**Kick-off: four-axis benchtop dispensing robot**

Our dealers need a benchtop robot that lays adhesive, solder paste or grease along a taught path. Their customers assemble small products in batches and now do this by hand. We expect to build 300 a year.

Needs:
- Travel of 400 x 400 mm in plan and 100 mm vertically, at 800 mm/s in plan and 300 mm/s vertically.
- The tool turns ±180° at 800°/s and leans 0 to 45°. Changing the lean by hand must not lose the taught point.
- Payload of 3 kg at the turning tool mount. Work and fixture weigh up to 8 kg and stand up to 90 mm tall. Fixtures bolt down with M4 screws on a 40 mm grid.
- Repeatability of 0.02 mm on each linear axis.
- It takes standard 30 cc Luer-lock barrels, 25.4 mm outside, and shop air at 0.5 to 0.7 MPa. The needle must not dribble after a shot.
- Drips will fall on the machine and must not reach its guides.
- Space in use: 900 mm wide, 850 mm deep with its leads, 950 mm high. Two people lift it onto the bench, so 60 kg at most.
- One machine for 100 to 240 V mains.
- Emergency stop to category 1 of IEC 60204-1. The tool must not fall when power goes.
- The operator teaches and runs it from in front.
- Dealers repair it on the customer's bench with hand tools and carry few different spares.

We build small automation machinery. Our press brake can't close a narrow channel with two deep sides, and our fitters align by simple jigs, not by measuring.

The designer's answer:

**Where the moving mass goes**

Two loads set the drives: 8 kg on the work side and 3 kg at the tool. I compare three layouts. A cantilevered arm gives open access, but an end-loaded cantilever sags 16 times as far as the same beam carried at both ends and loaded in the middle. A travelling bridge lets the work stand still, but I estimate columns, beam, head and payload at 23 kg, and both feet would need driving. With a fixed bridge and a travelling table, Y moves 8 kg plus about 2.3 kg of table and saddle. At 70 N that is 70 / 10.3 = 6.8 m/s², against 3.0 m/s² for the bridge. The moving table wins, and its wiring stays in the base.

X and Y need speed more than force. A ball screw of 20 mm lead would turn at 2,400 rpm for 800 mm/s, where a stepper has lost much of its torque. A 20-tooth pulley of 3 mm pitch moves 60 mm a turn, so the motor runs at 800 rpm. A 1.2 N m NEMA 23 on the 9.55 mm pitch radius holds 1.2 / 0.00955 = 126 N. The belt is 15 mm wide and set to 35 N a strand, which loads the motor shaft with 70 N at rest, against its 75 N limit. I rate normal moves at 70 N and keep 125 N for holding. Close to the motor, a pull through the short strand adds almost in full to the shaft's load, up to about 70 + 70 = 140 N for a moment. That is over the limit, so before release both axes need a motor with a stronger front bearing; bearing life and belt grip are then to be tested. Both axes share motor, pulley, belt, idler and tensioner, which keeps the dealers' spares few.

Each long axis runs on two size 15 profile rails with two blocks each. On X the tool axis stands 119 mm in front of the beam, about 142 mm from the rails. If all 10.3 kg of head, tool and payload hung there, the moment would be 101 x 0.142 = 14.3 N m. Over the 72 mm between rails that is 199 N a rail, little for blocks rated in kilonewtons. On Y, 80 N at the table's side edge loads the nearer rail with 80 x (125 + 42) / 84 = 159 N.

Fixed covers keep drips off. The carriage reaches round a strip on the beam with four pads, and the saddle passes under the lips of a stainless cover.

**Lifting and turning on one shaft**

Z lifts about 1.2 kg of slider, 0.5 kg of tool and 3 kg of payload: 46 N. A 12 mm ball screw of 20 mm lead, belted 1:1 to the same size of motor, gives 170 N running and turns at 900 rpm for 300 mm/s. So steep a screw runs back under load, so this motor has a power-off brake.

For rotation I could put a motor on the slider, but then it and its cable would ride up and down. Instead a 13 mm ball spline slides through a nut that turns in the fixed part of the head. A NEMA 17 drives the nut's hub through 18:90 teeth. The belt's 15 N a strand allows 30 x 0.0286 = 0.86 N m before one side goes slack, so I rate R at 0.8 N m. The spline is hollow and carries the air from a rotary elbow on top to a nipple below. R therefore needs no end stop, and only a short hose hangs below the head.

**A lean that keeps its point**

A plain pivot 163.5 mm above the needle would shift the tip by 2 x 163.5 x sin 22.5° = 125 mm over the 45° lean. I use an arc of 163.5 mm radius centred on the tip, sliding in a groove with 0.04 mm of play and locked by two screws. Two slots behind the barrel holder set the tip on that centre.

The tip stands 33.6 mm off the R axis, and the controller must correct for it. Turning at 800°/s about a standing tip asks X and Y for 13.96² x 0.0336 = 6.5 m/s². With 8 kg aboard that is 67 N of Y's 70 N, which leaves almost nothing for friction. With a heavy fixture or tool the controller therefore holds such turns to 600°/s, which takes 10.47² x 0.0336 = 3.7 m/s², or 38 N.

A purge cup stands by the left column. With X at zero and the tool unturned, the lowered needle dips 11.5 mm into it. The cup is 53 mm high, so at 45° of lean the needle holder clears its mouth by about 1.8 mm at the end of the stroke. A cup of 55 mm would leave only about 0.2 mm.

**Built straight without measuring**

A welded frame would need large faces machined after welding. At 300 a year the side rails and Y bed alone use 3 x 0.555 x 300 = 500 m of section, enough for our own extrusions. They bring ledges, ribs and rail seats with them. Bed and beam have their seats skimmed in the clamping that drills the rail holes. The beam is a 125 x 103 mm box between columns 510 mm apart.

Each end of a side rail or the bed has two pressed dowels. Two round holes with 0.02 mm of clearance would jam, because jig-drilled dowels can stand 0.1 mm off pitch. The front frame and rear panel therefore have one round hole and one slot per pair, with 1 mm of travel. Across the slot the play stays 0.02 mm, or 0.014° over the rails' 79.6 mm.

Carriage, saddle, table and the head's plates are milled 6061, anodised. The decks and the covers, except the beam's extruded strip, are laser-cut and folded. The head cover is 100 mm wide and 235 mm deep, the channel our brake can't close, so the rear of its right side is a separate sheet, welded on. The dispense controller's front has a rounded face, a lip and board posts, so it is moulded in ABS. The holes in its lip are drilled afterwards, and the mould needs no slides for them.

Rails, screw, spline, motors, drivers, supplies and valves are bought. The four circuit boards are ours.

**Wires, air and stopping**

Head cables and the air hose rise in the left column, cross the hollow beam and run through a 19-link chain into the head, where the cables end at a plug block and the hose at the elbow. A three-port valve vents the barrel through a small ejector, whose suck-back a throttle sets.

The stop button feeds both channels of a safety relay. It cuts the current to the dispenser and the Z brake at once, so the brake grips, and drops the 48 V contactor 0.2 s later. Stopping from 800 mm/s in that time takes 4 m/s², or 41 N for the loaded table. Rubber buffers stand 1 mm past each end of the linear strokes.

**Order of work**

Rails and bed go between the end plates, then come the Y axis, electronics pan and console. The bridge and head are built aside. In the head, the upper hub bearing is pressed onto the hub on the bench. The hub then enters the lower bearing while a sleeve supports that inner ring, so no press force crosses the balls. Cover, chain, tool and controller follow, then the decks slide in, and the cup and pendant come last. For service, two screws free each deck. It needs its own 566 mm of room behind, and the controller's air and signal lines must come off before the left one.

**Against the brief**

The changes called for above and below are not yet in the model: it still has the X and Y motors with their 75 N limit, the Z brake on the motor, the shorter head and the tool in its present position, and it lacks the arc's spring and the Z belt sensor.

- Space: met. Width is 736 mm parked and about 777 mm with an upright syringe turned outward at the right end. Depth is 723 mm, or 747 mm with leads. Height is 846 mm, which leaves 104 mm for the taller head that the Z brake needs.
- Mass: met by estimate at 53 kg; to be weighed.
- Travel: met, 400 x 400 x 100 mm. The raised needle clears the table by 100.5 mm, so 90 mm work passes.
- Speeds: met by motor speed for each axis alone; to be tested under load. Missed in part for turns about a standing tip: with a heavy fixture or tool they are held to 600°/s, not 800°/s. Is that enough for the buyer's heavy work? If not, the tip must come nearer to the R axis, or X and Y need stronger drives.
- ±180°: missed in part. With the syringe within 30° of upright, the arc's tail sweeps 185 mm and can hit a column. R then turns fully only from X 100 to 300, and homes there. I ask the buyer: are full turns needed outside that range with the syringe so upright? If so, the tool must stand further forward before release.
- Lean: the range is met, 0 to 45°. Keeping the taught point is missed for fine beads: the groove holds the arc over only about ±4.5°, so its play can shift the tip by 0.02 / sin 4.5° = 0.25 mm either way. The point must be checked after each change. Before release a spring must press the arc against the groove's outer wall, so that the play is always taken up the same way; the shift that remains is to be measured. The drop link has under 4 mm of metal below the groove, so the spring's force and seat are still to be worked out.
- Payload: 8 kg met on guides and drive. The 3 kg is for the shaft and its arm; the slender arc is only for a filled syringe. Both to be load-tested.
- Repeatability: to be tested. The motor's stiffness at the belt is 1.2 x 50 / 0.00955² = 658 N/mm, so 10 N of friction costs 0.015 mm before belt stretch. The controller therefore approaches points from one side. There are no encoders, so a lost step shows only at the next homing.
- Fixtures and barrels: met, with thirty M4 holes at 40 mm and a V seat for barrels up to 26 mm.
- Air: valve, barrel, elbow, nipple and the other fittings, except the barrel adapter, are specified for 0.7 MPa or more; the adapter and the hose must be bought to the same rating and the line tested. Dribble: to be tested.
- Drips: covered; to be tested.
- Mains: met, both supplies take 100 to 240 V.
- Stop: category 1 by its circuit; timing to be tested. Holding the tool when power goes is missed in part: the brake acts through the Z belt, so a broken belt would let the tool fall. It must hold 46 x 0.02 / (2π) = 0.15 N m, and its torque is still to be specified. Before release the brake must move to the ball screw itself, and a sensor for a broken Z belt must cut its current, so that it grips in mid-move too. The head has no room for it and must grow taller; by how much is to be worked out, and the brake's gripping time tested.
- Use from in front: met, with a front console and a pendant on a 1.6 m cord.
- Repair: met for the motor drivers, given the room behind. The two supplies are screwed from below, with 42 mm under the base, and an X belt can't be changed until the head is off; both jobs are to be tried on a bench. Missed for the head's pressed bearings, which need a press. We therefore supply a complete exchange head for dealers to fit, which is dearer to stock; whether they will carry it is a question for the buyer, still open. Spares: met on X and Y, which share one drive kit.

design.py (build123d, millimetres) builds the pieces and their assembly, and ends with product, the parts list, where each made piece names the folder of its shop programs. Its other words: bodies: what moves as one, the first standing still; joins: how the copies of a body hold; joints: a tree, each at 0 in the pose drawn; stops: copies that meet at the end of a range; loops: pins that close a linkage; couples: gears, screws, belts and cables; cables: drawn only; order: each copy with the way it comes from, and how far; show: about six seconds of the product at work; carries: the load of its use; yearly: how many are made in a year; spec: the ratings, loads, sizes and flows of such a product; drives: what moves each axis; tools: tool points with their payload. Part 1 of 5:

FILE: design.py
"""Four-axis benchtop dispensing robot: 400 x 400 x 100 mm of travel, and a shaft that turns a tilted syringe."""

import math
from functools import cache

from build123d import *


# ---------------------------------------------------------------- sizes

TRAVEL, LIFT, SWING = 400, 100, 180
SHEET = 1.5

BEARINGS = {"685": (5, 11, 5), "688": (8, 16, 5), "708": (8, 22, 7), "6900": (10, 22, 6), "6806": (30, 42, 7)}  # bore, outside, width
PRESS = 0.02  # interference of dowels
# Only the ring that turns is pressed: k5 journals in H7 seats, and in the idler an N7 seat on a g5 pin
SEAT_FIT, JOURNAL_FIT = {"685": -0.01, "688": 0.01, "708": 0.01, "6900": 0.01, "6806": 0.012}, {"685": -0.006, "688": 0.004, "708": 0.004, "6900": 0.004, "6806": 0.007}
NIP = 0.3  # the outer rings of the ball screw's and the spline's pairs stand so far proud, so that their keepers clamp the narrowest rings too
D_SUB_9, D_SUB_25, D_SUB_HIGH, D_SUB_FLANK, D_SUB_PLAY = (19.3, 25), (41.3, 47), 10.7, 10, 0.6  # IEC 60807-3: width of the rear shell, and screw pitch

# Base
BOTTOM, DECK = 42, 156
BASE_OUT, BASE_IN = 283, 255
BASE_Y = (25, 580)
FRONT_HALF, FRONT_TOP = 285, DECK + SHEET + 0.3  # the decks slide under its top
FRAME_PLATE, REAR_PANEL = 8, 3
PIN_SLOT = 1  # a dowel's travel along its slot in these two plates
RIB_Z = (68, 114)  # ribs inside the side rails
LEDGE_Z = 150  # the deck lies on ledges of the side rails and the bed
DECK_X, DECK_Y, DECK_FLANGE = (63.3, 254.7), (BASE_Y[0] - 6, BASE_Y[1] + REAR_PANEL + SHEET), 138.5
BASE_MID = sum(BASE_Y) / 2
PAN_HALF, PAN_TOP = 239.7, BOTTOM + SHEET
FOOT_X, FOOT_Y, FOOT_D = 253, (54, 562), 58

# Console
CONSOLE_HALF, CONSOLE_OUT, CONSOLE_FRONT, CONSOLE_TOP = 254, 54.5, 101.5, 135.5
SLOPE_ANGLE = math.degrees(math.atan2(CONSOLE_TOP - CONSOLE_FRONT, CONSOLE_OUT))
KEYPAD_X, KEYPAD_Y, OVERLAY = (-2, 189), (-56.5, -5.5), 0.5
SCREEN_X, SCREEN_Y = (7, 61), (-52, -10.5)
KEY = (10.5, 10)
KEY_WEB = (1.5, 0.5)  # wide and thick
KEYS = [(x, y) for x in (101.5, 119.5, 132.5, 145.5, 158.5, 176) for y in (-16.5, -30.5, -44.5)] + [(86.5, -23.5), (86.5, -37.5)]
KEY_BOARD_Z = -4  # below the slope
BUTTONS, BUTTON_D = [(x, -31) for x in (-225, 225)], 19
STOP_AT, STOP_D = (CONSOLE_HALF, -27, 78.5), 16
PORT_Y, PORT_Z, PORT_DEPTH = (-42, -7.5), (63, 80), 14

# Bridge
COLUMN_X, COLUMN_Y, COLUMN_TOP, BRIDGE_TOP = (255, 293), (480, 583), 669, 675
COLUMN_MID = sum(COLUMN_Y) / 2
CORE_OUT = COLUMN_X[1] - SHEET
T_SLOTS = (524, 564)
BEAM_HALF, BEAM_MOUTH, BEAM_LIP, BEAM_FRONT, BEAM_BACK = 62.5, 47.5, 33, 35.5, -67.5
BEAM_WALL, COLUMN_WALL = 4, 10
STRIP_HALF, STRIP_GROOVE, STRIP_BACK, STRIP_END = 34.5, (20.5, 24.5), 32.5, COLUMN_X[0] - 0.3
TRAY_TOP, TRAY_REAR, TRAY_SHEET = 676.5, 640, 2

# Linear axes. In an axis's frame x runs along the travel, and z stands up from the rail seats.
HOME = -TRAVEL / 2
RAIL_W, RAIL_H, RAIL_PITCH, BLOCK_L, BLOCK_W, BLOCK_TOP, BLOCK_HOLES = 15, 12.5, 60, 40.1, 34, 24, 26  # size 15 profile rail
X_GAUGE, X_RAIL, X_BLOCK = 36, 490, 20.2
X_RAIL_HOLES = [220 - RAIL_PITCH * k for k in range(8)]
Y_GAUGE, Y_RAIL, Y_BLOCK = 42, 520, 30
Y_RAIL_HOLES = [RAIL_PITCH * k for k in range(-4, 5)]
WEB, WEB_DIP, DIP_HALF = -8, -2, 19.5
MOTOR_AT, IDLER_AT, SENSOR_AT, SENSOR_OFF = 225.5, -239.5, -206, 1.4
SENSOR_LEAD = SENSOR_AT + 22  # its hole in the web
HTD_3M, GT_2M = (3, 0.38, 1.23, 1.9), (2, 0.254, 0.63, 1.1)  # belts: pitch, pitch line over the tips, back, groove
BELT_PITCH, BELT_BACK, SMALL_TEETH = HTD_3M[0], HTD_3M[2], 20
BELT_Z = (4, 19)
SLIDE_X, SLIDE_Z = (-251, -203), (-22, WEB)
CLAMP_X, CLAMP_TEETH = (-16, 5), 7
CARRIAGE_TOP, CARRIAGE_HALF, PAD_TOP, PAD_AT = 31.5, 43, 37.5, 41.25
BED_X, BED_HALF, BED_WALL_TOP = (-273, 282), 63, 23
SADDLE_HALF, CHEEK, SADDLE_TOP = 51, (71.5, 82), 47
TABLE, TABLE_GRID = (210, 250, 10), 40
Y_COVER_X, Y_COVER_HALF, Y_COVER_TOP, Y_COVER_LIP, Y_COVER_END, Y_COVER_SHEET = (-274.9, 283.9), 70, 41.5, 30, 17, 1.5
SUPPORT = 10
SUPPORT_AT = (BED_X[0] + SUPPORT / 2, BED_X[1] - SUPPORT / 2)
NEMA23, NEMA23_HOLES, NEMA23_PILOT = 57, 47.14, 38.1  # NEMA 23 face
NEMA17, NEMA17_HOLES, NEMA17_PILOT = 42.3, 31, 22  # NEMA 17 face

# Head. Its frame stands on the shaft's axis, level with the cover's lower edge.
HEAD_AT = (-204, 361, 543)
HEAD_HALF, HEAD_FRONT, HEAD_REAR, HEAD_HIGH, BEVEL = 50, -33.5, 202, 303, 15
HEAD_IN = HEAD_HALF - SHEET
BACK, REAR, SHELF, FLOOR = (109, 117), (188, 196), (139, 147), (1.5, 9.5)  # plates inside the cover
BACK_TOP, OVERHANG = 272, 136
HEAD_SEAM = 80  # the right side is welded on behind this, as the brake can't fold so deep a channel
LID_RELIEF = (1, 13)  # wide and high, off the rear plate's top corners
CABLE_WINDOW = ((-46.5, -28.5), (261.5, 279))  # in the rear plate
SLOT_Y, SLOT_Z, LUG_Y, LUG_Z = (27, 36.5), (29.5, 183), (28.25, 35.25), (138, 178)
SCREW_Y, Z_MOTOR_Y, R_MOTOR_Y = 52, 157, 52
Z_RAIL, Z_RAIL_MID, Z_BLOCKS = 195, 153.5, (179.5, 220)
Z_RAIL_HOLES = [RAIL_PITCH * (k - 1.5) for k in range(4)]
SLIDER_HALF, RISER, RISER_FOOT, NOSE = 24, (75, 85), 162, (225, 249)
TONGUE_TOP, SPLINE_BLOCK_HALF, SPLINE_TOP, AIR_PORT, AIR_PORT_D = 235, 19, 257, (-25, 0, 270), 10
TOP_BLOCK, LOW_BLOCK, MOTOR_PLATE = (256, BACK_TOP), (91, 101), (BACK_TOP, 280)
HOUSING, HOUSING_HALF, HUB_Z, R_SENSOR = (33, 55), 33, (13.5, 72), 27
R_PLATE, R_PLATE_HALF, R_ADJUST, R_TEETH, R_BELT_Z, NEMA17_LONG = (28, HOUSING[0]), 29.5, 2.4, (18, 90), 16, 48
SPLINE_D, SPLINE_NUT, SCREW_D, SCREW_LEAD, BALL_NUT_D = 13, (24, 36), 12, 20, 24
TOOL_D, TOOL_FLAT = 10, 4.3  # the spline's end, and its sunk flat
AIR_THREAD, NIPPLE_THREAD, NIPPLE_HEX, NIPPLE_BARB = 6, 4, 3, 6  # M6 in both ends of the spline, and the lengths of the hose nipple
TAIL_Z = LOW_BLOCK[1] - 6
SCREW_PAIR_TOP, FLOAT = TOP_BLOCK[1] + NIP, 0.5  # the ball nut floats in its bore until it is screwed tight
Z_PULLEY, HUB_BORE, HUB_FLAT, FLAG_SHEET = 279, 16, 14.5, 1

# Tool. The syringe's frame stands on the needle's tip, with z along the barrel.
ARM_X, ARM_Y, ARM_Z, SLIT = (-73, 16), (-9.5, 18.5), (-23, -5), 1.5
SPLINE_END, NIPPLE_TAP = ARM_Z[0] + NIPPLE_HEX, NIPPLE_THREAD + 1.5  # the nipple's hexagon lies sunk in the arm's bore
LINK_X, LINK_Y = (-73, -48), (18.5, 30.5)
TIP, TILT = (-30.3, -14.5, -240.5), 45
ARC_R, ARC_HALF, ARC_SLOT, ARC_Y, ARC_ENDS = 163.5, 12, 5, (14.5, 20.5), (-16, 50)
ARC_SCREW_ANGLES, ARC_PLAY = (-13.3, -8.3), 0.04
BARREL_D, BARREL_BORE, BARREL_TOP, LUER_COLLAR = 25.4, 22.6, 149.5, 11  # 30 cc barrel with Luer lock
BARREL_FLOOR, PISTON_Z, ADAPTER_NOSE = 38.5, (115, 128), BARREL_TOP - 10
HOLDER_Y, SPACER_Y, BACKING_Y = (17, 22), (22, 35), (35, 41)
RING_Z, NOSE_HOLDER_Z = (90, 100), (24, 32)
RING_BORE, VEE_ANGLE = 27, 40  # it takes barrels up to 26

# Cable chain
LINK_PITCH, LINK_HIGH, LINK_WIDE, LINK_STEP = 31.5, 23, 48, 28.17
LINKS, LYING_LINKS, FIRST_BEND = 19, 4, 5.5
CHAIN_START = (-47, 611, TRAY_TOP + LINK_HIGH / 2)
BRACKET_X, BRACKET_REAR, BRACKET_SHEET = (-41, 23), 277, 2

# Dispense controller. Its frame stands under the middle of its face.
BOX_AT = (-344, 452, 152)
BOX_HALF, BOX_DEEP, BOX_HIGH, BOX_FACE, BOX_SHEET, BOX_R = 50, 196, 201, 9, 1.2, 5
BOX_BEZEL_X, BOX_BEZEL_Z, BOX_SCREEN_X, BOX_SCREEN_Z = (-32.5, 32.5), (122, 176.5), (-24, 24), (130.5, 166.5)
BOX_KEY, BOX_KEYS = (19, 13), [(x, z) for x in (-24, 0, 24) for z in (95.5, 78.5)]
BOX_WALL, BOX_LIP, BOX_BOARD_Y, BOX_PILOT, DRAFT = 3, 22, 8, 1.7, 1
BOX_SEAM = 150  # the right side is welded on below this, as the brake can't fold so deep a channel
COUPLER_AT, KNOB_AT = (-21, 48), (22, 48)
SHELF_X, SHELF_Y, SHELF_THICK, SHELF_LEG = -394, (481, 566), 6, 6

# Purge cup and pendant
STAND_AT, STAND, MAGNET = (-225.5, 357.5, DECK), (61, 75, 30), (56, 8, 5)
CUP_FOOT_R, CUP_MOUTH_R, CUP_RIM_R, CUP_HIGH, CUP_SHEET = 19, 26, 28.5, 53, 0.5
PENDANT_X, PENDANT_Z, PENDANT_WIDE, PENDANT_GRIP, CLIP_Z = (298, 336), (295, 499), 49, 39, (385, 405)
CORD_D, CORD_AT, SLACK_X, SLACK_Y = 5, (312, 558), (-160, 270), (685, 645, 605)  # the pendant's cord, and its three runs on the bench behind the base

# Electronics on the bottom pan and in the rear panel
DRIVERS = [(-156, 205 + 90 * k) for k in range(4)]
MOTOR_SUPPLY_AT, CONTROL_SUPPLY_AT, RELAY_AT, SAFETY_AT = (152, 410), (152, 215), (152, 140), (158, 76)
MOTOR_SUPPLY, CONTROL_SUPPLY = (115, 215, 30), (82, 99, 30)
RELAY, SAFETY, RELAY_HIGH, RELAY_FOOT = (52, 34), (111, 76), 45, 6
MOTION_BOARD_AT, MOTION_BOARD = (-110, 100), (160, 100)
IO_BOARD_AT, IO_BOARD = (0, 430), (100, 80)
BOARD, BOARD_Z, BOARD_INSET = 1.6, BOTTOM + 10, 5
PLUG_HIGH, SWITCH_HIGH = 7, 1.5
MOTION_PLUGS = {"X": (-52, 42), "Y": (-30, 42), "Z": (-8, 42), "R": (14, 42), "io": (52, 42), "supply": (68, 24), "pendant": (66, 6), "Y home": (68, -12),
                "console": (52, -42), "serial": (-55, -42), "X home": (-70, 0), "head": (-66, 22), "motor supply": (-70, -18)}
IO_PLUGS = {"link": (-20, -32), "contactor": (15, -32), "supply": (32, -32), "stop": (38, -10), "outside": (22.5, 32), "fan": (-32, 32), "dispenser": (-38, 10)}
CONSOLE_PLUGS = {"link": (30, -31), "start": (11, -25), "pause": (170, -23.5), "display": (42, -15)}
DISPENSER_PLUGS = {"link": (15, 115), "valve": (-22, 92), "sensor": (-10, 76), "display": (0, 163)}
INLET_AT, FAN_AT, EARTH_AT, IO_SOCKET_AT, PENDANT_SOCKET_AT = (185, 112), (-140, 105), (130, 125), (0, 78), (110, 78)
LINK_SOCKET_AT, AIR_UNION_AT = (-188, 80), (-215, 80)
BOND_AT, PAN_EARTH_AT, LUG, LOCK_WASHER = (95, 125), (80, 532), 0.8, 0.5
VENT = (50, 11)  # narrower than a finger

# ---------------------------------------------------------------- frames

WORLD = Location()
X_AXIS = Plane((0, COLUMN_Y[0] + BEAM_FRONT, BRIDGE_TOP - BEAM_HALF), x_dir=(1, 0, 0), z_dir=(0, -1, 0)).location
Y_AXIS = Plane((0, BASE_Y[0] - BED_X[0], 145), x_dir=(0, 1, 0), z_dir=(0, 0, 1)).location
AXES = {"X": X_AXIS, "Y": Y_AXIS}
CARRIAGE, SADDLE = X_AXIS * Pos(HOME, 0, 0), Y_AXIS * Pos(HOME, 0, 0)
RIDERS = {"X": (CARRIAGE, "head"), "Y": (SADDLE, "table")}
HEAD = Pos(HEAD_AT)
Z_AXIS = HEAD * Plane((0, BACK[0], Z_RAIL_MID), x_dir=(0, 0, 1), z_dir=(0, -1, 0)).location
ARC = HEAD * Pos(TIP[0], 0, TIP[2])
SYRINGE = HEAD * Pos(TIP) * Rot(0, TILT, 0)
SLOPE = Pos(0, 0, CONSOLE_TOP) * Rot(SLOPE_ANGLE, 0, 0)
BOX = Pos(BOX_AT)
UP, DOWN, LEFT, RIGHT, FORE, AFT = (0, 0, 1), (0, 0, -1), (-1, 0, 0), (1, 0, 0), (0, -1, 0), (0, 1, 0)
SIDES = (-1, 1)
CUT = Mode.SUBTRACT


def facing(at, out, across=None):
    """A place at a point, with its z pointing out."""
    return Plane(at, x_dir=across, z_dir=out).location


def both(half):
    return (-half, half)


def grid(x, y, z=0, centre=(0, 0)):
    """The four corners at +-x and +-y."""
    return [(centre[0] + i * x, centre[1] + j * y, z) for i in SIDES for j in SIDES]


def polar(r, degrees):
    """A point at an angle from the upright."""
    return r * math.sin(math.radians(degrees)), r * math.cos(math.radians(degrees))


def tip_radius(teeth, belt=HTD_3M):
    pitch, pitch_line = belt[:2]
    return round(teeth * pitch / (2 * math.pi) - pitch_line, 2)


def housing_bore(bearing):
    return BEARINGS[bearing][1] + SEAT_FIT[bearing]


def journal(bearing):
    return BEARINGS[bearing][0] + JOURNAL_FIT[bearing]


def chain_headings(x=0):
    """The direction of each link with the head at x: the bend rolls on at half the head's speed."""
    return [min(max(FIRST_BEND + LINK_STEP * (k - LYING_LINKS - x / (2 * LINK_PITCH)), 0), 180) for k in range(LINKS)]


CHAIN = [Pos(CHAIN_START)]
for heading in chain_headings():
    CHAIN[-1] = Pos(CHAIN[-1].position) * Rot(0, -heading, 0)
    CHAIN.append(CHAIN[-1] * Pos(LINK_PITCH, 0, 0))
CHAIN_END = CHAIN.pop()
BRACKET_TOP = CHAIN_END.position.Z - LINK_HIGH / 2 - HEAD_AT[2]

FEET = [Pos(s * FOOT_X, y, 0) for s in SIDES for y in FOOT_Y]
X_SENSOR, Y_SENSOR = (axis * Pos(SENSOR_AT, SENSOR_OFF, WEB_DIP) for axis in AXES.values())
Z_SENSOR = HEAD * facing((SLIDER_HALF + 0.5, BACK[0], 246), FORE, DOWN)
R_SENSORS = [HEAD * facing((s * R_SENSOR, 0, HOUSING[1]), UP, AFT) for s in SIDES]
LONG_PULLEYS = [axis * Pos(MOTOR_AT, 0, BELT_Z[0] - 9.5) for axis in AXES.values()]
Z_MOTOR = HEAD * Pos(0, Z_MOTOR_Y, MOTOR_PLATE[0]) * Rot(0, 0, 180)
R_MOTOR = HEAD * facing((0, R_MOTOR_Y, R_PLATE[1]), DOWN, LEFT)
Z_MOTOR_PULLEY = Z_MOTOR * Pos(0, 0, Z_PULLEY - MOTOR_PLATE[0])
Z_SCREW_PULLEY = HEAD * Pos(0, SCREW_Y, Z_PULLEY) * Rot(0, 0, -90)
R_MOTOR_PULLEY = HEAD * Pos(0, R_MOTOR_Y, R_BELT_Z - 8.5) * Rot(0, 0, 180)
PORT_SOCKET = facing((-CONSOLE_HALF + SHEET + PORT_DEPTH, sum(PORT_Y) / 2, sum(PORT_Z) / 2), LEFT, AFT)


def on_rear(at):
    """A place on the outside of the rear panel."""
    return facing((at[0], BASE_Y[1] + REAR_PANEL, at[1]), AFT, RIGHT)


def on_box_rear(x, z):
    return BOX * facing((x, BOX_DEEP, z), AFT, RIGHT)


REAR_PORT_X, UNION_Z, THROTTLE_Z = 15, 75, 125
BOX_INLET, BOX_OUTLET, BOX_THROTTLE, BOX_SOCKET = (on_box_rear(x, z) for z in (UNION_Z, THROTTLE_Z) for x in both(REAR_PORT_X))
VALVE, EJECTOR = BOX * Pos(18, 150, BOX_SHEET), BOX * Pos(-20, 150, BOX_SHEET)

# ---------------------------------------------------------------- fasteners

PITCH = {2.5: 0.45, 3: 0.5, 4: 0.7, 5: 0.8, 6: 1, 8: 1.25, 10: 1.5}
CLEARANCE = {2.2: 2.6, 2.5: 2.9, 3: 3.4, 4: 4.5, 5: 5.5, 6: 6.6, 8: 9, 10: 11}
COUNTERBORE = {2.5: 5, 3: 6, 4: 7.5, 5: 9.5, 6: 10.5}
SHANK = {3: 4.2, 4: 5.4}  # self-clinching nuts and standoffs
KINDS = {"ISO4762": "Cap screw", "ISO7380": "Button screw", "ISO10642": "Countersunk screw", "ISO4026": "Set screw", "TAPPING": "Tapping screw",
         "ISO4017": "Hex bolt", "ISO4032": "Nut", "ISO2338": "Dowel", "CLINCH": "Clinch nut", "STANDOFF": "Standoff", "STUD": "Stud", "FOOT": "Buffer", "SCREWLOCK": "Jack screw"}


class Fasteners:
    """Like standard parts that do one job. Each place is where the part bears, with z pointing away from the work."""

    sets = []

    def __init__(self, size, points, out=UP, frame=WORLD, body="frame"):
        self.size, self.body = size, body
        self.kind, numbers = size.split()
        self.d, self.length = ([float(n) for n in numbers.lstrip("M").split("x")] + [0])[:2]
        self.name = f"{KINDS[self.kind]} {numbers}"
        self.places = [frame * (p if isinstance(p, Location) else facing(p, out)) for p in points]
        before = sum(len(s.places) for s in Fasteners.sets if s.size == size)
        self.copies = [f"{self.name}-{before + k + 1}" for k in range(len(self.places))]
        Fasteners.sets.append(self)

    def behind(self, size, depth):
        """The nuts for these screws, so far under their heads."""
        return Fasteners(size, [p * Pos(0, 0, -depth) * Rot(180, 0, 0) for p in self.places], body=self.body)


def on_each_axis(size, points, out=UP, riding=False):
    """The same fasteners on the X and on the Y axis."""
    return {a: Fasteners(size, points, out, RIDERS[a][0] if riding else AXES[a], RIDERS[a][1] if riding else "frame") for a in AXES}


def pulley_screws(size, pulley, bore, hub, body):
    """Two set screws at a right angle; the first bears on the shaft's flat."""
    length = float(size.split("x")[1])
    return Fasteners(size, [facing((bore / 2 - 0.5 + length, 0, hub / 2), RIGHT), facing((0, bore / 2 + length, hub / 2), AFT)], frame=pulley, body=body)


def sensor_screws(sensors, body):
    return Fasteners("ISO7380 M3x8", [at * Pos(8, y, 3) for at in sensors for y in both(3.1)], body=body)


# Base
FRAME_HOLES = [(s * 276.5, z) for s in SIDES for z in RIB_Z] + [(s * 57.5, z) for s in SIDES for z in (113, 138)]
FRONT_BOLTS = Fasteners("ISO4762 M5x20", [(x, BASE_Y[0] - FRAME_PLATE, z) for x, z in FRAME_HOLES], FORE)
REAR_BOLTS = Fasteners("ISO7380 M5x16", [(x, BASE_Y[1] + REAR_PANEL + LOCK_WASHER, z) for x, z in FRAME_HOLES], AFT)
FRAME_PINS = [(-FOOT_X, 49), (-276.5, 125), (-57.5, 125.5), (57.5, 125.5), (FOOT_X, 49), (276.5, 125)]  # two in each end of the left rail, the bed and the right rail: the first locates, the second clocks
FRONT_DOWELS = Fasteners("ISO2338 4x12", [(x, BASE_Y[0] + 6, z) for x, z in FRAME_PINS], FORE)
REAR_DOWELS = Fasteners("ISO2338 4x12", [(x, BASE_Y[1] + REAR_PANEL - 12, z) for x, z in FRAME_PINS], AFT)
DECK_SCREWS = Fasteners("ISO7380 M4x6", [(s * sum(DECK_X) / 2 + x, DECK_Y[1] + LOCK_WASHER, DECK_FLANGE + 6) for s in SIDES for x in both(70)], AFT)
PAN_SCREWS = Fasteners("ISO7380 M4x8", [(s * 233.5, BASE_MID + y, BOTTOM) for s in SIDES for y in (-225, -75, 75, 225)], DOWN)
FRONT_COVER_SCREWS = Fasteners("ISO7380 M3x8", [(x, BASE_Y[0] - FRAME_PLATE / 2, BOTTOM) for x in (-210, -60, 60, 210)], DOWN)
FRONT_TOP_SCREWS = Fasteners("ISO10642 M2.5x8", [(x, BASE_Y[0] - FRAME_PLATE / 2, FRONT_TOP) for x in (-268, -30, 30, 268)])  # flush, with white heads

# Console
CONSOLE_SCREWS = Fasteners("ISO7380 M3x6", [(s * 242, SHEET, z) for s in SIDES for z in (54, 76)], AFT)
CONSOLE_NUTS = CONSOLE_SCREWS.behind("CLINCH M3", 2 * SHEET)
KEY_STANDOFFS = Fasteners("STANDOFF M3x4", [(x, y, 0) for x in (1.5, 72, 186) for y in (-47.5, -13.5)], DOWN, SLOPE)
KEY_BOARD_SCREWS = Fasteners("ISO7380 M3x5", [p * Pos(0, 0, BOARD - KEY_BOARD_Z) for p in KEY_STANDOFFS.places])
PORT_BOX_SCREWS = Fasteners("ISO7380 M3x8", [(-242, y, BOTTOM) for y in (-35, -15)], DOWN)
PORT_SOCKET_SCREWS = Fasteners("ISO7380 M3x6", [(x, 0, 1) for x in both(D_SUB_9[1] / 2)], UP, PORT_SOCKET)

# Electronics
DRIVER_SCREWS = Fasteners("ISO7380 M4x8", [(x + s * 56, y, PAN_TOP + 3) for x, y in DRIVERS for s in SIDES])
DRIVER_NUTS = DRIVER_SCREWS.behind("CLINCH M4", 3 + SHEET)
RELAY_SCREWS = Fasteners("ISO7380 M4x8", [(x + s * (size[0] / 2 + RELAY_FOOT), y, PAN_TOP + 3) for (x, y), size in ((RELAY_AT, RELAY), (SAFETY_AT, SAFETY)) for s in SIDES])
RELAY_NUTS = RELAY_SCREWS.behind("CLINCH M4", 3 + SHEET)
MOTOR_SUPPLY_HOLES, CONTROL_SUPPLY_HOLES = grid(25, 75), [(0, y, 0) for y in both(27.5)]
MOTOR_SUPPLY_SCREWS = Fasteners("ISO7380 M4x6", MOTOR_SUPPLY_HOLES, DOWN, Pos(*MOTOR_SUPPLY_AT, BOTTOM))
CONTROL_SUPPLY_SCREWS = Fasteners("ISO7380 M3x5", CONTROL_SUPPLY_HOLES, DOWN, Pos(*CONTROL_SUPPLY_AT, BOTTOM))
BOARD_STANDOFFS = Fasteners("STANDOFF M3x10", [p for at, (w, d) in ((MOTION_BOARD_AT, MOTION_BOARD), (IO_BOARD_AT, IO_BOARD)) for p in grid(w / 2 - BOARD_INSET, d / 2 - BOARD_INSET, BOTTOM, at)])
BOARD_SCREWS = Fasteners("ISO7380 M3x6", [p * Pos(0, 0, BOARD_Z + BOARD - BOTTOM) for p in BOARD_STANDOFFS.places])
INLET_SCREWS = Fasteners("ISO7380 M3x6", [(0, y, 3) for y in both(20)], UP, on_rear(INLET_AT))
FAN_SCREWS = Fasteners("ISO7380 M4x25", grid(25, 25), UP, on_rear(FAN_AT))
FAN_NUTS = FAN_SCREWS.behind("ISO4032 M4", REAR_PANEL + 15)
IO_SOCKET_SCREWS = Fasteners("SCREWLOCK M3x5", [(x, 0, 1) for x in both(D_SUB_25[1] / 2)], UP, on_rear(IO_SOCKET_AT))
PENDANT_SOCKET_SCREWS = Fasteners("SCREWLOCK M3x5", [(x, 0, 1) for x in both(D_SUB_9[1] / 2)], UP, on_rear(PENDANT_SOCKET_AT))
EARTH_STUDS = Fasteners("STUD M4x12", [on_rear(at) * Rot(180, 0, 0) for at in (EARTH_AT, BOND_AT)])  # one for the inlet's earth alone, one for the bonding leads
PAN_STUD = Fasteners("STUD M4x12", [Pos(*PAN_EARTH_AT, BOTTOM)])
EARTH_POINTS = [p * Pos(0, 0, REAR_PANEL) for p in EARTH_STUDS.places] + [Pos(*PAN_EARTH_AT, PAN_TOP)]
EARTH_NUTS, PAN_EARTH_NUT = (Fasteners("ISO4032 M4", [p * Pos(0, 0, LUG + LOCK_WASHER) for p in points]) for points in (EARTH_POINTS[:2], EARTH_POINTS[2:]))

# Linear axes
RAIL_HEAD = RAIL_H - 5.3
X_RAIL_SCREWS = Fasteners("ISO4762 M4x14", [(x, y, RAIL_HEAD) for x in X_RAIL_HOLES for y in both(X_GAUGE)], UP, X_AXIS)
Y_RAIL_SCREWS = Fasteners("ISO4762 M4x14", [(x, y, RAIL_HEAD) for x in Y_RAIL_HOLES for y in both(Y_GAUGE)], UP, Y_AXIS)
X_BLOCKS, Y_BLOCKS = grid(X_BLOCK, X_GAUGE), grid(Y_BLOCK, Y_GAUGE)
X_BLOCK_SCREWS = Fasteners("ISO4762 M4x8", [(x, y + dy, CARRIAGE_TOP - 4.2) for x, y, _ in X_BLOCKS for dy in both(BLOCK_HOLES / 2)], UP, CARRIAGE, "head")
Y_BLOCK_SCREWS = Fasteners("ISO4762 M4x8", [(x, y + dy, CARRIAGE_TOP - 4.2) for x, y, _ in Y_BLOCKS for dy in both(BLOCK_HOLES / 2)], UP, SADDLE, "table")
MOTOR_SCREWS = on_each_axis("ISO4762 M4x12", grid(NEMA23_HOLES / 2, NEMA23_HOLES / 2, WEB - 5, (MOTOR_AT, 0)), DOWN)
LONG_PULLEY_SCREWS = {a: pulley_screws("ISO4026 M4x4", at, 8, 8, f"{a} rotor") for a, at in zip(AXES, LONG_PULLEYS)}
SLIDE_SCREWS = on_each_axis("ISO4762 M4x20", [(x, 0, SLIDE_Z[0]) for x in (-227, -213)], DOWN)
# On X a spanner reaches the bolt from above, under the column's cap
TENSION_SCREWS = {"X": Fasteners("ISO4017 M4x25", [(-COLUMN_X[0] - COLUMN_WALL, 9.5, -17.5)], LEFT, X_AXIS), "Y": Fasteners("ISO4762 M4x40", [(BED_X[0] - FRAME_PLATE, 9.5, -17.5)], LEFT, Y_AXIS)}
CLAMP_Y = (-17.5, -tip_radius(SMALL_TEETH) - BELT_BACK)
CLAMP_SCREWS = on_each_axis("ISO7380 M2.5x12", [(x, CLAMP_Y[0], z) for x in (CLAMP_X[0] + 2.75, CLAMP_X[1] - 2.75) for z in (BELT_Z[0] - 2.3, BELT_Z[1] + 2.3)], FORE, riding=True)
CLAMP_BOLTS = on_each_axis("ISO4762 M3x10", [(sum(CLAMP_X) / 2 + x, sum(CLAMP_Y) / 2, CARRIAGE_TOP - 3.3) for x in both(3.5)], riding=True)
SENSOR_SCREWS = {"X": sensor_screws([X_SENSOR], "frame"), "Y": sensor_screws([Y_SENSOR], "frame")}
POSTS = grid(250.5, 28.5)
STRIP_SCREWS = Fasteners("ISO10642 M3x40", [(x, y, BEAM_FRONT) for x, y, _ in POSTS], UP, X_AXIS)
# The buffers, of 70 Shore A, are met 1 past each end of a stroke; X can squeeze them by 6 more before any metal meets, Y by 8.8 and Z by 3
X_BUFFERS = Fasteners("FOOT 12x11", [facing((s * COLUMN_X[0], y, 26), (s, 0, 0)) for s in SIDES for y in both(13.5)], frame=X_AXIS)
SUPPORT_SCREWS = Fasteners("ISO4762 M4x16", [(x, y, WEB) for x in SUPPORT_AT for y in both(28)], DOWN, Y_AXIS)
Y_COVER_SCREWS = Fasteners("ISO7380 M3x8", [facing((x, s * Y_COVER_HALF, 35), (0, s, 0)) for x in SUPPORT_AT for s in SIDES], frame=Y_AXIS)
Y_FRONT_BUFFERS = Fasteners("FOOT 12x11", [(BED_X[0] + SUPPORT, y, 28) for y in both(16)], LEFT, Y_AXIS)
Y_REAR_BUFFERS = Fasteners("FOOT 12x20", [(BED_X[1] - SUPPORT, y, 28) for y in (0, *both(16))], RIGHT, Y_AXIS)  # longer and softer than those in front, so three
TABLE_SCREWS = Fasteners("ISO4762 M5x16", grid(20, sum(CHEEK) / 2, SADDLE_TOP + TABLE[2] - 5.2), UP, SADDLE, "table")
TABLE_DOWELS = Fasteners("ISO2338 4x12", [(0, y, SADDLE_TOP - 8) for y in both(sum(CHEEK) / 2)], UP, SADDLE, "table")

# Bridge
BEAM_PORTS = [(y, z) for y in both(48) for z in (-18.5, -57.5)]
BEAM_BOLTS = Fasteners("ISO4762 M6x25", [facing((s * (COLUMN_X[0] + COLUMN_WALL), y, z), (s, 0, 0)) for s in SIDES for y, z in BEAM_PORTS], frame=X_AXIS)
BEAM_DOWELS = Fasteners("ISO2338 4x16", [facing((s * (COLUMN_X[0] - 9), -56.5, z), (s, 0, 0)) for s in SIDES for z in (-18.5, -57.5)], frame=X_AXIS)
LAP_BOLTS = Fasteners("ISO10642 M8x20", [facing((s * CORE_OUT, COLUMN_MID + y, z), (s, 0, 0)) for s in SIDES for y in both(25) for z in RIB_Z])
CAP_SCREWS = Fasteners("ISO10642 M4x14", [(s * (BASE_OUT + CORE_OUT) / 2, COLUMN_MID + y, BRIDGE_TOP) for s in SIDES for y in both(30)])
COLUMN_COVER_SCREWS = Fasteners("ISO7380 M3x10", [facing((s * COLUMN_X[1], COLUMN_MID, z), (s, 0, 0)) for s in SIDES for z in (647.5, 542.5)])
CLIP_SCREWS = Fasteners("ISO7380 M4x10", [(COLUMN_X[1] + BRACKET_SHEET, COLUMN_MID + y, 394.5) for y in both(16)], RIGHT)
SHELF_SCREWS = Fasteners("ISO4762 M5x14", [(-COLUMN_X[1] - SHELF_LEG, COLUMN_MID + y, 137) for y in both(27.5)], LEFT)
SKIRT_SCREWS = Fasteners("ISO7380 M5x8", [(COLUMN_X[1], COLUMN_MID + y, 137) for y in both(27.5)], RIGHT)
TRAY_SCREWS = Fasteners("ISO7380 M4x10", [(x, y, BEAM_BACK - TRAY_SHEET) for x in (-210, 0, 210) for y in both(48)], DOWN, X_AXIS)
ANCHOR_SCREWS = Fasteners("ISO7380 M4x8", [(-24, y, 3 - LINK_HIGH / 2) for y in both(14.5)], UP, Pos(CHAIN_START))
ANCHOR_NUTS = ANCHOR_SCREWS.behind("CLINCH M4", 3 + TRAY_SHEET)

# Head
HEAD_BOLTS = Fasteners("ISO4762 M5x16", [(x, y, PAD_TOP + BACK[1] - BACK[0]) for x in (-38, 30) for y in both(PAD_AT)], UP, CARRIAGE, "head")
HEAD_DOWELS = Fasteners("ISO2338 4x12", [(-30.5, PAD_AT, CARRIAGE_TOP), (38, -PAD_AT, CARRIAGE_TOP)], UP, CARRIAGE, "head")
SUNK = BACK[1] - 4.2  # heads behind the back plate lie flush
Z_RAIL_SCREWS = Fasteners("ISO4762 M4x14", [(x, 0, RAIL_HEAD) for x in Z_RAIL_HOLES], UP, Z_AXIS, "head")
HOUSING_SCREWS = Fasteners("ISO4762 M4x12", [(x, SUNK, 46.5) for x in (-15, 0, 15)], AFT, HEAD, "head")
HOUSING_DOWELS = Fasteners("ISO2338 4x16", [(x, BACK[1], 46.5) for x in both(27)], FORE, HEAD, "head")
Z_RAIL_PINS = Fasteners("ISO2338 4x12", [(-RAIL_W / 2 - 2, BACK[1], Z_RAIL_MID + z) for z in both(75)], FORE, HEAD, "head")  # the rail's datum edge lies against them
LOW_BLOCK_SCREWS = Fasteners("ISO4762 M4x12", [(x, SUNK, sum(LOW_BLOCK) / 2) for x in both(30.5)], AFT, HEAD, "head")
TOP_BLOCK_SCREWS = Fasteners("ISO4762 M4x12", [(x, SUNK, sum(TOP_BLOCK) / 2) for x in (-14, 0, 14)], AFT, HEAD, "head")
TOP_BLOCK_DOWELS = Fasteners("ISO2338 4x16", [(x, BACK[1] - 16, sum(TOP_BLOCK) / 2) for x in both(31)], AFT, HEAD, "head")
FLOOR_SCREWS = Fasteners("ISO7380 M4x16", [(x, sum(BACK) / 2, FLOOR[0]) for x in both(22)], DOWN, HEAD, "head")
HEAD_SHELF_SCREWS = Fasteners("ISO4762 M4x16", [(x, BACK[0], sum(SHELF) / 2) for x in both(33)], FORE, HEAD, "head")
REAR_PLATE_SCREWS = Fasteners("ISO7380 M4x16", [(x, REAR[1], sum(SHELF) / 2) for x in both(28)], AFT, HEAD, "head")
MOTOR_PLATE_SCREWS = Fasteners("ISO4762 M4x16", [(x, sum(BACK) / 2, MOTOR_PLATE[1]) for x in both(23)], UP, HEAD, "head")
Z_TENSION_SCREWS = Fasteners("ISO7380 M4x16", [(x, REAR[1], sum(MOTOR_PLATE) / 2) for x in both(15)], AFT, HEAD, "head")
Z_MOTOR_SCREWS = Fasteners("ISO4762 M4x12", grid(NEMA23_HOLES / 2, NEMA23_HOLES / 2, -5), DOWN, Z_MOTOR, "head")
R_MOTOR_SCREWS = Fasteners("ISO4762 M3x6", grid(NEMA17_HOLES / 2, NEMA17_HOLES / 2, 2), UP, R_MOTOR, "head")
R_PLATE_SCREWS = Fasteners("ISO4762 M4x12", grid(R_PLATE_HALF - 4, 16, R_PLATE[0], (0, R_MOTOR_Y + 2)), DOWN, HEAD, "head")
HUB_KEEPERS = Fasteners("ISO7380 M5x8", [(*polar(25, a), HOUSING[1]) for a in (-40, 40, 180)], UP, HEAD, "head")  # their heads keep the outer rings in
SCREW_KEEPER_SCREWS = Fasteners("ISO7380 M4x10", grid(14, 10, SCREW_PAIR_TOP + BRACKET_SHEET, (0, SCREW_Y)), UP, HEAD, "head")
SPLINE_BLOCK_SCREWS = Fasteners("ISO4762 M4x25", grid(14, 14, NOSE[1] + SHEET), UP, HEAD, "slider")
Z_SENSOR_SCREWS, R_SENSOR_SCREWS = sensor_screws([Z_SENSOR], "head"), sensor_screws(R_SENSORS, "head")
JUNCTION_AT = (0, 150, SHELF[1])
JUNCTION_SCREWS = Fasteners("ISO7380 M3x8", [(x, -16, 3) for x in both(12)], UP, HEAD * Pos(JUNCTION_AT), "head")
Z_TOP_BUFFERS = Fasteners("FOOT 10x6", [(x, 70, TOP_BLOCK[0]) for x in both(14)], UP, HEAD, "head")
Z_LOW_BUFFERS = Fasteners("FOOT 10x6", [(x, sum(RISER) / 2, HOUSING[1]) for x in both(20)], DOWN, HEAD, "head")
COVER_HOLES = [(sum(BACK) / 2, z) for z in (16, 148.5, 224.5)] + [(sum(REAR) / 2, z) for z in (195.5, 282)] + [(179, sum(SHELF) / 2), (49, sum(FLOOR) / 2)]
COVER_SCREWS = Fasteners("ISO7380 M3x8", [facing((s * HEAD_HALF, y, z), (s, 0, 0)) for s in SIDES for y, z in COVER_HOLES], frame=HEAD, body="head")
BRACKET_SCREWS = Fasteners("ISO7380 M4x10", [(x, REAR[1] + BRACKET_SHEET, 245) for x in (-28, 10)], AFT, HEAD, "head")
CHAIN_END_SCREWS = Fasteners("ISO7380 M4x8", [(24, y, LINK_HIGH / 2 - 3) for y in both(14.5)], DOWN, CHAIN_END, "head")
CHAIN_END_NUTS = CHAIN_END_SCREWS.behind("CLINCH M4", 3 + BRACKET_SHEET)
Z_BLOCK_SCREWS = Fasteners("ISO4762 M4x10", [(x, RISER[0] + 4.5, z) for z in Z_BLOCKS for x in both(BLOCK_HOLES / 2)], FORE, HEAD, "slider")
NOSE_SCREWS = Fasteners("ISO4762 M4x12", [(x, RISER[1] - 4.5, z) for x in both(10) for z in (231, 243)], AFT, HEAD, "slider")
NOSE_DOWELS = Fasteners("ISO2338 4x12", [(x, RISER[0] + 6, 238) for x in both(18)], FORE, HEAD, "slider")
RISER_PINS = Fasteners("ISO2338 4x12", [(-BLOCK_W / 2 - 2, RISER[1] - 8, z) for z in (Z_BLOCKS[0] - 8, Z_BLOCKS[1] + 8)], AFT, HEAD, "slider")  # against the blocks' datum faces
BALL_NUT_HOLES = [(x, SCREW_Y + y, NOSE[0] - 10) for x, y in (polar(16, a) for a in (60, 120, 240, 300))]
BALL_NUT_SCREWS = Fasteners("ISO4762 M4x20", BALL_NUT_HOLES, DOWN, HEAD, "slider")
Z_FLAG_SCREWS = Fasteners("ISO7380 M3x6", [(SLIDER_HALF + FLAG_SHEET, sum(RISER) / 2, z) for z in (233, 243)], RIGHT, HEAD, "slider")
HANGER_SCREWS = Fasteners("ISO4762 M3x30", [(-44, sum(LUG_Y) / 2, z) for z in (231, 243)], LEFT, HEAD, "slider")
LUG_SCREWS = Fasteners("ISO4762 M2.5x12", [(-50, sum(LUG_Y) / 2, z) for z in (LUG_Z[0] + 8, LUG_Z[1] - 8)], LEFT, HEAD, "slider")
HUB_SET_SCREWS = Fasteners("ISO4026 M4x6", [facing((0, s * 18, 64), (0, s, 0)) for s in SIDES], frame=HEAD, body="R hub")
R_FLAG_SCREWS = Fasteners("ISO7380 M3x6", [(*polar(15, a), HUB_Z[1] + FLAG_SHEET) for a in (45, 225)], UP, HEAD, "R hub")
R_PULLEY_SCREWS = Fasteners("ISO4026 M4x6", [facing((HUB_FLAT + 6, 0, 28.75), RIGHT), facing((-21, 0, 28.75), LEFT)], frame=HEAD, body="R hub")
Z_MOTOR_PULLEY_SCREWS = pulley_screws("ISO4026 M4x4", Z_MOTOR_PULLEY, 8, 7, "Z rotor")
Z_SCREW_PULLEY_SCREWS = pulley_screws("ISO4026 M4x5", Z_SCREW_PULLEY, 6, 7, "Z screw")
R_MOTOR_PULLEY_SCREWS = pulley_screws("ISO4026 M4x5", R_MOTOR_PULLEY, 5, 7, "R rotor")

# Tool
ARM_CLAMP_SCREW = Fasteners("ISO4762 M4x20", [(9.7, ARM_Y[0] + 4.2, sum(ARM_Z) / 2)], FORE, HEAD, "shaft")
ARM_SET_SCREW = Fasteners("ISO4026 M4x12", [(0, TOOL_FLAT + 12, sum(ARM_Z) / 2)], AFT, HEAD, "shaft")
LINK_SCREWS = Fasteners("ISO4762 M5x35", [(x, ARM_Y[0] + 5, sum(ARM_Z) / 2) for x in (-61.5, -47)], FORE, HEAD, "shaft")
ARC_SCREWS = Fasteners("ISO7380 M4x16", [(x, ARC_Y[0] - 3, z) for x, z in (polar(ARC_R, a) for a in ARC_SCREW_ANGLES)], FORE, ARC, "shaft")
BACKING_SCREWS = Fasteners("ISO7380 M3x12", [(x, ARC_Y[0] - TIP[1], z) for x in both(6.5) for z in (157.5, 167.5)], FORE, SYRINGE, "syringe")
HEIGHT_SCREWS = Fasteners("ISO4762 M4x14", [(0, BACKING_Y[1], z) for z in (78, 116)], AFT, SYRINGE, "syringe")
HOLDER_SCREWS = Fasteners("ISO7380 M3x12", [(x, HOLDER_Y[0], z) for x in both(10) for z in (74.5, 82.5, 128)], FORE, SYRINGE, "syringe")
RING_SCREWS = Fasteners("ISO10642 M3x10", [(x, HOLDER_Y[1], sum(RING_Z) / 2) for x in both(13)], AFT, SYRINGE, "syringe")
NOSE_HOLDER_SCREWS = Fasteners("ISO10642 M3x10", [(x, HOLDER_Y[1], sum(NOSE_HOLDER_Z) / 2) for x in both(7)], AFT, SYRINGE, "syringe")
THUMBSCREWS = [SYRINGE * facing((0, -d / 2, sum(z) / 2), FORE) for d, z in ((BARREL_D, RING_Z), (LUER_COLLAR, NOSE_HOLDER_Z))]

# Dispense controller
BOX_BOLTS = Fasteners("ISO7380 M4x10", [(x, y, -SHELF_THICK) for x in both(30) for y in (42, 102)], DOWN, BOX)
BOX_NUTS = BOX_BOLTS.behind("CLINCH M4", SHELF_THICK + BOX_SHEET)
BOX_SCREW_Z = (34, 175)
BOX_FRONT_SCREWS = Fasteners("TAPPING 2.2x6.5", [facing((s * BOX_HALF, 16, z), (s, 0, 0)) for s in SIDES for z in BOX_SCREW_Z], frame=BOX)
BOX_CHIN_X = both(20)
BOX_CHIN_SCREWS = Fasteners("TAPPING 2.2x6.5", [(x, 16, 0) for x in BOX_CHIN_X], DOWN, BOX)
BOX_REAR_SCREWS = Fasteners("ISO7380 M3x6", [facing((s * BOX_HALF, 186, z), (s, 0, 0)) for s in SIDES for z in BOX_SCREW_Z], frame=BOX)
BOX_REAR_NUTS = BOX_REAR_SCREWS.behind("CLINCH M3", 2 * BOX_SHEET)
BOX_BOARD_SCREWS = Fasteners("TAPPING 2.2x6.5", [(x, BOX_BOARD_Y + BOARD, z) for x in both(39) for z in (76, 112, 162)], AFT, BOX)
VALVE_SCREWS = Fasteners("ISO7380 M3x6", [at * facing((0, y, -BOX_SHEET), DOWN) for at in (VALVE, EJECTOR) for y in both(10)])
BOX_FEET = Fasteners("FOOT 10x3", [(x, 138, 0) for x in both(42)], UP, BOX)


# ---------------------------------------------------------------- features

def block(x, y, z, mode=Mode.ADD):
    """A box between two values on each axis."""
    with Locations((min(x), min(y), min(z))):
        Box(abs(x[1] - x[0]), abs(y[1] - y[0]), abs(z[1] - z[0]), align=Align.MIN, mode=mode)


def outline(points):
    """A sketch through corners (a, b) or (a, b, radius)."""
    with BuildSketch() as sketch:
        with BuildLine():
            Polyline([p[:2] for p in points], close=True)
        make_face()
        for radius in {p[2] for p in points if len(p) > 2 and p[2]}:
            corners = [Vector(p[:2]) for p in points if p[2:] == (radius,)]
            fillet([v for v in sketch.vertices() if any((Vector(v) - c).length < 1e-6 for c in corners)], radius)
    return sketch.sketch


def prism(axis, shape, span, mode=Mode.ADD, frame=WORLD):
    """Extrudes a sketch or a list of corners along X (drawn in y, z), Y (in x, z) or Z (in x, y)."""
    way = Vector({"X": RIGHT, "Y": AFT, "Z": UP}[axis])
    start = frame * Pos(way * min(span))
    sketch = start * {"X": Plane.YZ, "Y": Plane.XZ, "Z": Plane.XY}[axis].location * (outline(shape) if isinstance(shape, list) else shape)
    extrude(sketch, abs(span[1] - span[0]), dir=(start * Pos(way)).position - start.position, mode=mode)


def rect(a, b, radius=0):
    return [(a[0], b[0], radius), (a[1], b[0], radius), (a[1], b[1], radius), (a[0], b[1], radius)]


def mirrored(half):
    """A whole outline from its half with positive first coordinates."""
    return half + [(-p[0], *p[1:]) for p in half[::-1] if p[0]]


def windows(centres, size, radius):
    """A sketch of like rounded rectangles."""
    with BuildSketch() as sketch:
        with Locations(*centres):
            RectangleRounded(*size, radius)
    return sketch.sketch


def slots(centres, length, width, turn=0):
    with BuildSketch() as sketch:
        with Locations(*centres):
            SlotCenterToCenter(length, width, rotation=turn)
    return sketch.sketch


def rods(places, d, span, mode=Mode.ADD):
    """A cylinder along the z of each place."""
    with Locations(*places):
        with Locations((0, 0, min(span))):
            Cylinder(d / 2, abs(span[1] - span[0]), align=(Align.CENTER, Align.CENTER, Align.MIN), mode=mode)


def bores(places, d, span):
    rods(places, d, span, CUT)


def cones(places, lower_d, upper_d, span, mode=CUT):
    with Locations(*places):
        with Locations((0, 0, span[0])):
            Cone(lower_d / 2, upper_d / 2, span[1] - span[0], align=(Align.CENTER, Align.CENTER, Align.MIN), mode=mode)


def seat(place, d, depth):
    """A bearing's or pilot's bore under the place, with its lead-in."""
    bores([place], d, (-depth, 0))
    cones([place], d, d + 1, (-0.5, 0))


def turned(profile, mode=Mode.ADD):
    """Revolves corners (radius, z) about Z."""
    revolve(Plane.XZ.location * outline(profile), Axis.Z, mode=mode)


def hexagon(flats, span, mode=Mode.ADD):
    with BuildSketch() as sketch:
        RegularPolygon(flats / 2, 6, major_radius=False)
    prism("Z", sketch.sketch, span, mode)


def folded(axis, line, span, thick=SHEET, radius=None):
    """Folded sheet: one skin runs along the line, the metal lies on its left, and each corner is a bend."""
    radius, points = radius or thick, [Vector(p) for p in line]
    ways = [(b - a).normalized() for a, b in zip(points, points[1:])]
    skin, other = [], []
    for point, before, after in zip(points, ways[:1] + ways, ways + ways[-1:]):
        mitre = (before + after) * (thick / (1 + before.dot(after)))
        turn = round(before.cross(after).Z, 6)
        near, far = (radius + thick, radius) if turn > 0 else (radius, radius + thick) if turn else (0, 0)
        skin.append((point.X, point.Y, near))
        other.append((point.X - mitre.Y, point.Y + mitre.X, far))
    prism(axis, skin + other[::-1], span)


def seen_from(frame, fasteners):
    return [frame.inverse() * p for p in fasteners.places]


def pass_holes(fasteners, frame=WORLD, sunk=0, depth=None):
    """Clearance holes for these screws, with countersinks, or counterbores of the depth sunk."""
    places, d = seen_from(frame, fasteners), fasteners.d
    bores(places, CLEARANCE[d], (-(depth or fasteners.length), 0))
    if fasteners.kind == "ISO10642":
        cones(places, CLEARANCE[d], 2.24 * d, ((CLEARANCE[d] - 2.24 * d) / 2, 0))
    if sunk:
        bores(places, COUNTERBORE[d], (0, sunk))


def threads(places, d, depth, through=False):
    """Tapped holes under the places; a blind one is drilled on past its thread."""
    bores(places, d, (-depth, 0))
    if not through:
        bores(places, d - PITCH[d], (-depth - 2 * PITCH[d], 0))


def tap_holes(fasteners, frame=WORLD, through=False):
    threads(seen_from(frame, fasteners), fasteners.d, fasteners.length + (4 if through else 2 * PITCH[fasteners.d]), through)


def clinch_holes(fasteners, frame=WORLD, thick=3):
    bores(seen_from(frame, fasteners), fasteners.d if fasteners.kind == "STUD" else SHANK[fasteners.d], (-thick, 0) if fasteners.kind == "CLINCH" else (0, thick))


def dowel_holes(fasteners, frame=WORLD, past=2, pressed=False, pointed=False):
    """Reamed holes; a blind one that is drilled in a jig ends in the drill's point."""
    places, pilot, end = seen_from(frame, fasteners), fasteners.d - 0.2, fasteners.length + past
    bores(places, fasteners.d + (-PRESS if pressed else PRESS), (-past, end))
    if pointed:
        cones(places, 0, pilot, (-past - 0.3 * pilot, -past))
        cones(places, pilot, 0, (end, end + 0.3 * pilot))


# ---------------------------------------------------------------- base

SIDE_RAIL_SECTION = [
    (BASE_OUT, BOTTOM), (BASE_OUT, DECK), (BASE_IN, DECK), (BASE_IN, DECK - SHEET), (241, DECK - SHEET), (241, LEDGE_Z), (279, LEDGE_Z),
    *[corner for z, up in zip(RIB_Z[::-1], (17, 7)) for corner in ((279, z + up), (270, z + up), (270, z - 7), (279, z - 7))],
    (279, 48), (263, 48), (263, 56), (243, 56), (243, 49.5), (228, 49.5), (228, PAN_TOP), (240, PAN_TOP), (240, BOTTOM)]
RISER_SLOT = ((263.5, 278.5), (536, 577))  # the cables rise here into the column


def make_side_rail(side):
    """An extruded channel, open toward the inside of the base."""
    with BuildPart() as rail:
        prism("Y", SIDE_RAIL_SECTION, BASE_Y)
        tap_holes(FRONT_BOLTS)
        tap_holes(REAR_BOLTS)
        tap_holes(LAP_BOLTS, through=True)
        tap_holes(PAN_SCREWS, through=True)
        bores(FEET, 10, (BOTTOM, 57))  # M10
        dowel_holes(FRONT_DOWELS, pressed=True, pointed=True)
        dowel_holes(REAR_DOWELS, pressed=True, pointed=True)
        if side < 0:
            prism("Z", rect(*RISER_SLOT, 5), (LEDGE_Z, DECK), CUT)
            mirror(about=Plane.YZ, mode=Mode.REPLACE)
    return rail.part


def make_left_side_rail():
    return make_side_rail(-1)


def make_right_side_rail():
    return make_side_rail(1)


def end_plate(low, top, notch):
    """The outline of the front frame or the rear panel, notched under both decks."""
    return mirrored([(BASE_OUT, low, 1), (BASE_OUT, top, 1), (BASE_IN, top), (BASE_IN, notch), (BED_HALF, notch), (BED_HALF, top)])


def frame_pin_holes(y):
    """For each pair of dowels a reamed hole, and a milled slot of the same width that points at it."""
    d = FRONT_DOWELS.d + PRESS
    for (x, z), (slot_x, slot_z) in zip(FRAME_PINS[::2], FRAME_PINS[1::2]):
        bores([facing((x, 0, z), AFT)], d, y)
        prism("Y", slots([(slot_x, slot_z)], PIN_SLOT, d, math.degrees(math.atan2(slot_z - z, slot_x - x))), y, CUT)


def d_shell(socket, play=0):
    """The rear shell of a D-sub, or with play the opening for it."""
    r, high, flank = 2.5 + play, D_SUB_HIGH + 2 * play, math.radians(D_SUB_FLANK)
    half = socket[0] / 2 + play + r * (math.tan(math.pi / 4 + flank / 2) - 1)
    return mirrored([(half, high / 2, r), (half - high * math.tan(flank), -high / 2, r)])


def make_front_frame():
    y = (BASE_Y[0] - FRAME_PLATE, BASE_Y[0])
    with BuildPart() as frame:
        prism("Y", end_plate(PAN_TOP, FRONT_TOP - SHEET, DECK - SHEET - 0.5), y)
        prism("Y", windows([(x, 102) for x in both(165)], (175, 72), 10), y, CUT)
        prism("Y", windows([(0, 86)], (84, 40), 10), y, CUT)
        pass_holes(FRONT_BOLTS)
        frame_pin_holes(y)
        pass_holes(TENSION_SCREWS["Y"])
        tap_holes(FRONT_COVER_SCREWS)
        tap_holes(FRONT_TOP_SCREWS)
        cones(FRONT_TOP_SCREWS.places, FRONT_TOP_SCREWS.d, FRONT_TOP_SCREWS.d + 1, (-SHEET - 0.5, -SHEET))  # room for the heads, which bear on the cover
    return frame.part


def make_rear_panel():
    """It is left bare of powder 12 across round both earth studs, and under each toothed washer."""
    y = (BASE_Y[1], BASE_Y[1] + REAR_PANEL)
    with BuildPart() as panel:
        prism("Y", end_plate(BOTTOM, DECK, DECK - 2 * SHEET - 0.5), y)
        prism("Y", windows([INLET_AT], (47.5, 27.5), 1.5), y, CUT)
        for at, socket in ((IO_SOCKET_AT, D_SUB_25), (PENDANT_SOCKET_AT, D_SUB_9)):
            prism("Z", d_shell(socket, D_SUB_PLAY), (-REAR_PANEL, 0), CUT, on_rear(at))
        for rise, length in ((0, 47), (10.5, 42), (21, 25)):
            prism("Y", slots({(FAN_AT[0], FAN_AT[1] + z) for z in both(rise)}, length, 7.5), y, CUT)
        prism("Y", slots([(x, 102) for x in (224, 242, 260)], *VENT, 90), y, CUT)  # air inlet behind the supplies
        bores([on_rear(LINK_SOCKET_AT), on_rear(AIR_UNION_AT)], 12.2, (-REAR_PANEL, 0))
        pass_holes(REAR_BOLTS)
        frame_pin_holes(y)
        pass_holes(FAN_SCREWS)
        clinch_holes(EARTH_STUDS)
        for screws in (INLET_SCREWS, IO_SOCKET_SCREWS, PENDANT_SOCKET_SCREWS, DECK_SCREWS):
            tap_holes(screws, through=True)
    return panel.part


def make_deck():
    """Half of the top of the base. With two screws out behind, it slides back from under the front cover and lifts off the electrics."""
    front, rear = DECK_Y
    with BuildPart() as deck:
        folded("X", [(rear, DECK_FLANGE), (rear, DECK), (front, DECK)], both((DECK_X[1] - DECK_X[0]) / 2))
        pass_holes(DECK_SCREWS, DECKS[1])  # bare of powder round them, for the earth
    return deck.part


DECKS = [Pos(s * sum(DECK_X) / 2, 0, 0) for s in SIDES]


def make_bottom_pan():
    y, lip = (BASE_Y[0] + 0.3, BASE_Y[1] - 0.3), BOTTOM + 15
    with BuildPart() as pan:
        folded("X", [(y[0], lip), (y[0], BOTTOM), (y[1], BOTTOM), (y[1], lip)], both(225))
        prism("Z", rect(both(PAN_HALF), (y[0] + 3.5, y[1] - 3.5), 2), (BOTTOM, PAN_TOP))
        prism("Z", slots([(x, y) for x in range(0, 85, 20) for y in (80, 150, 220, 290)], *VENT, 90), (BOTTOM, PAN_TOP), CUT)  # air inlet
        for screws in (PAN_SCREWS, MOTOR_SUPPLY_SCREWS, CONTROL_SUPPLY_SCREWS):
            pass_holes(screws)
        for nuts in (DRIVER_NUTS, RELAY_NUTS, BOARD_STANDOFFS, PAN_STUD):
            clinch_holes(nuts)
    return pan.part


def make_front_cover():
    """A shallow white pan over the front frame."""
    bend, deep = 2 * SHEET, BASE_Y[0]
    with BuildPart() as cover:
        folded("X", [(deep, FRONT_TOP), (0, FRONT_TOP), (0, BOTTOM), (deep, BOTTOM)], both(FRONT_HALF - bend))
        folded("Z", [(-FRONT_HALF, deep), (-FRONT_HALF, 0), (FRONT_HALF, 0), (FRONT_HALF, deep)], (BOTTOM + bend, FRONT_TOP - bend))
        for z in ((BOTTOM, PAN_TOP), (FRONT_TOP - SHEET, FRONT_TOP)):
            block(both(FRONT_HALF), (bend + 0.2, deep), z)
        for s in SIDES:
            block((s * FRONT_HALF, s * (FRONT_HALF - SHEET)), (bend + 0.2, deep), (PAN_TOP + 0.2, FRONT_TOP - SHEET - 0.2))
        prism("Y", rect(both(232), (66, 131), 4), (0, SHEET), CUT)  # behind the console
        pass_holes(CONSOLE_SCREWS)
        pass_holes(FRONT_COVER_SCREWS)
        pass_holes(FRONT_TOP_SCREWS)
    return cover.part
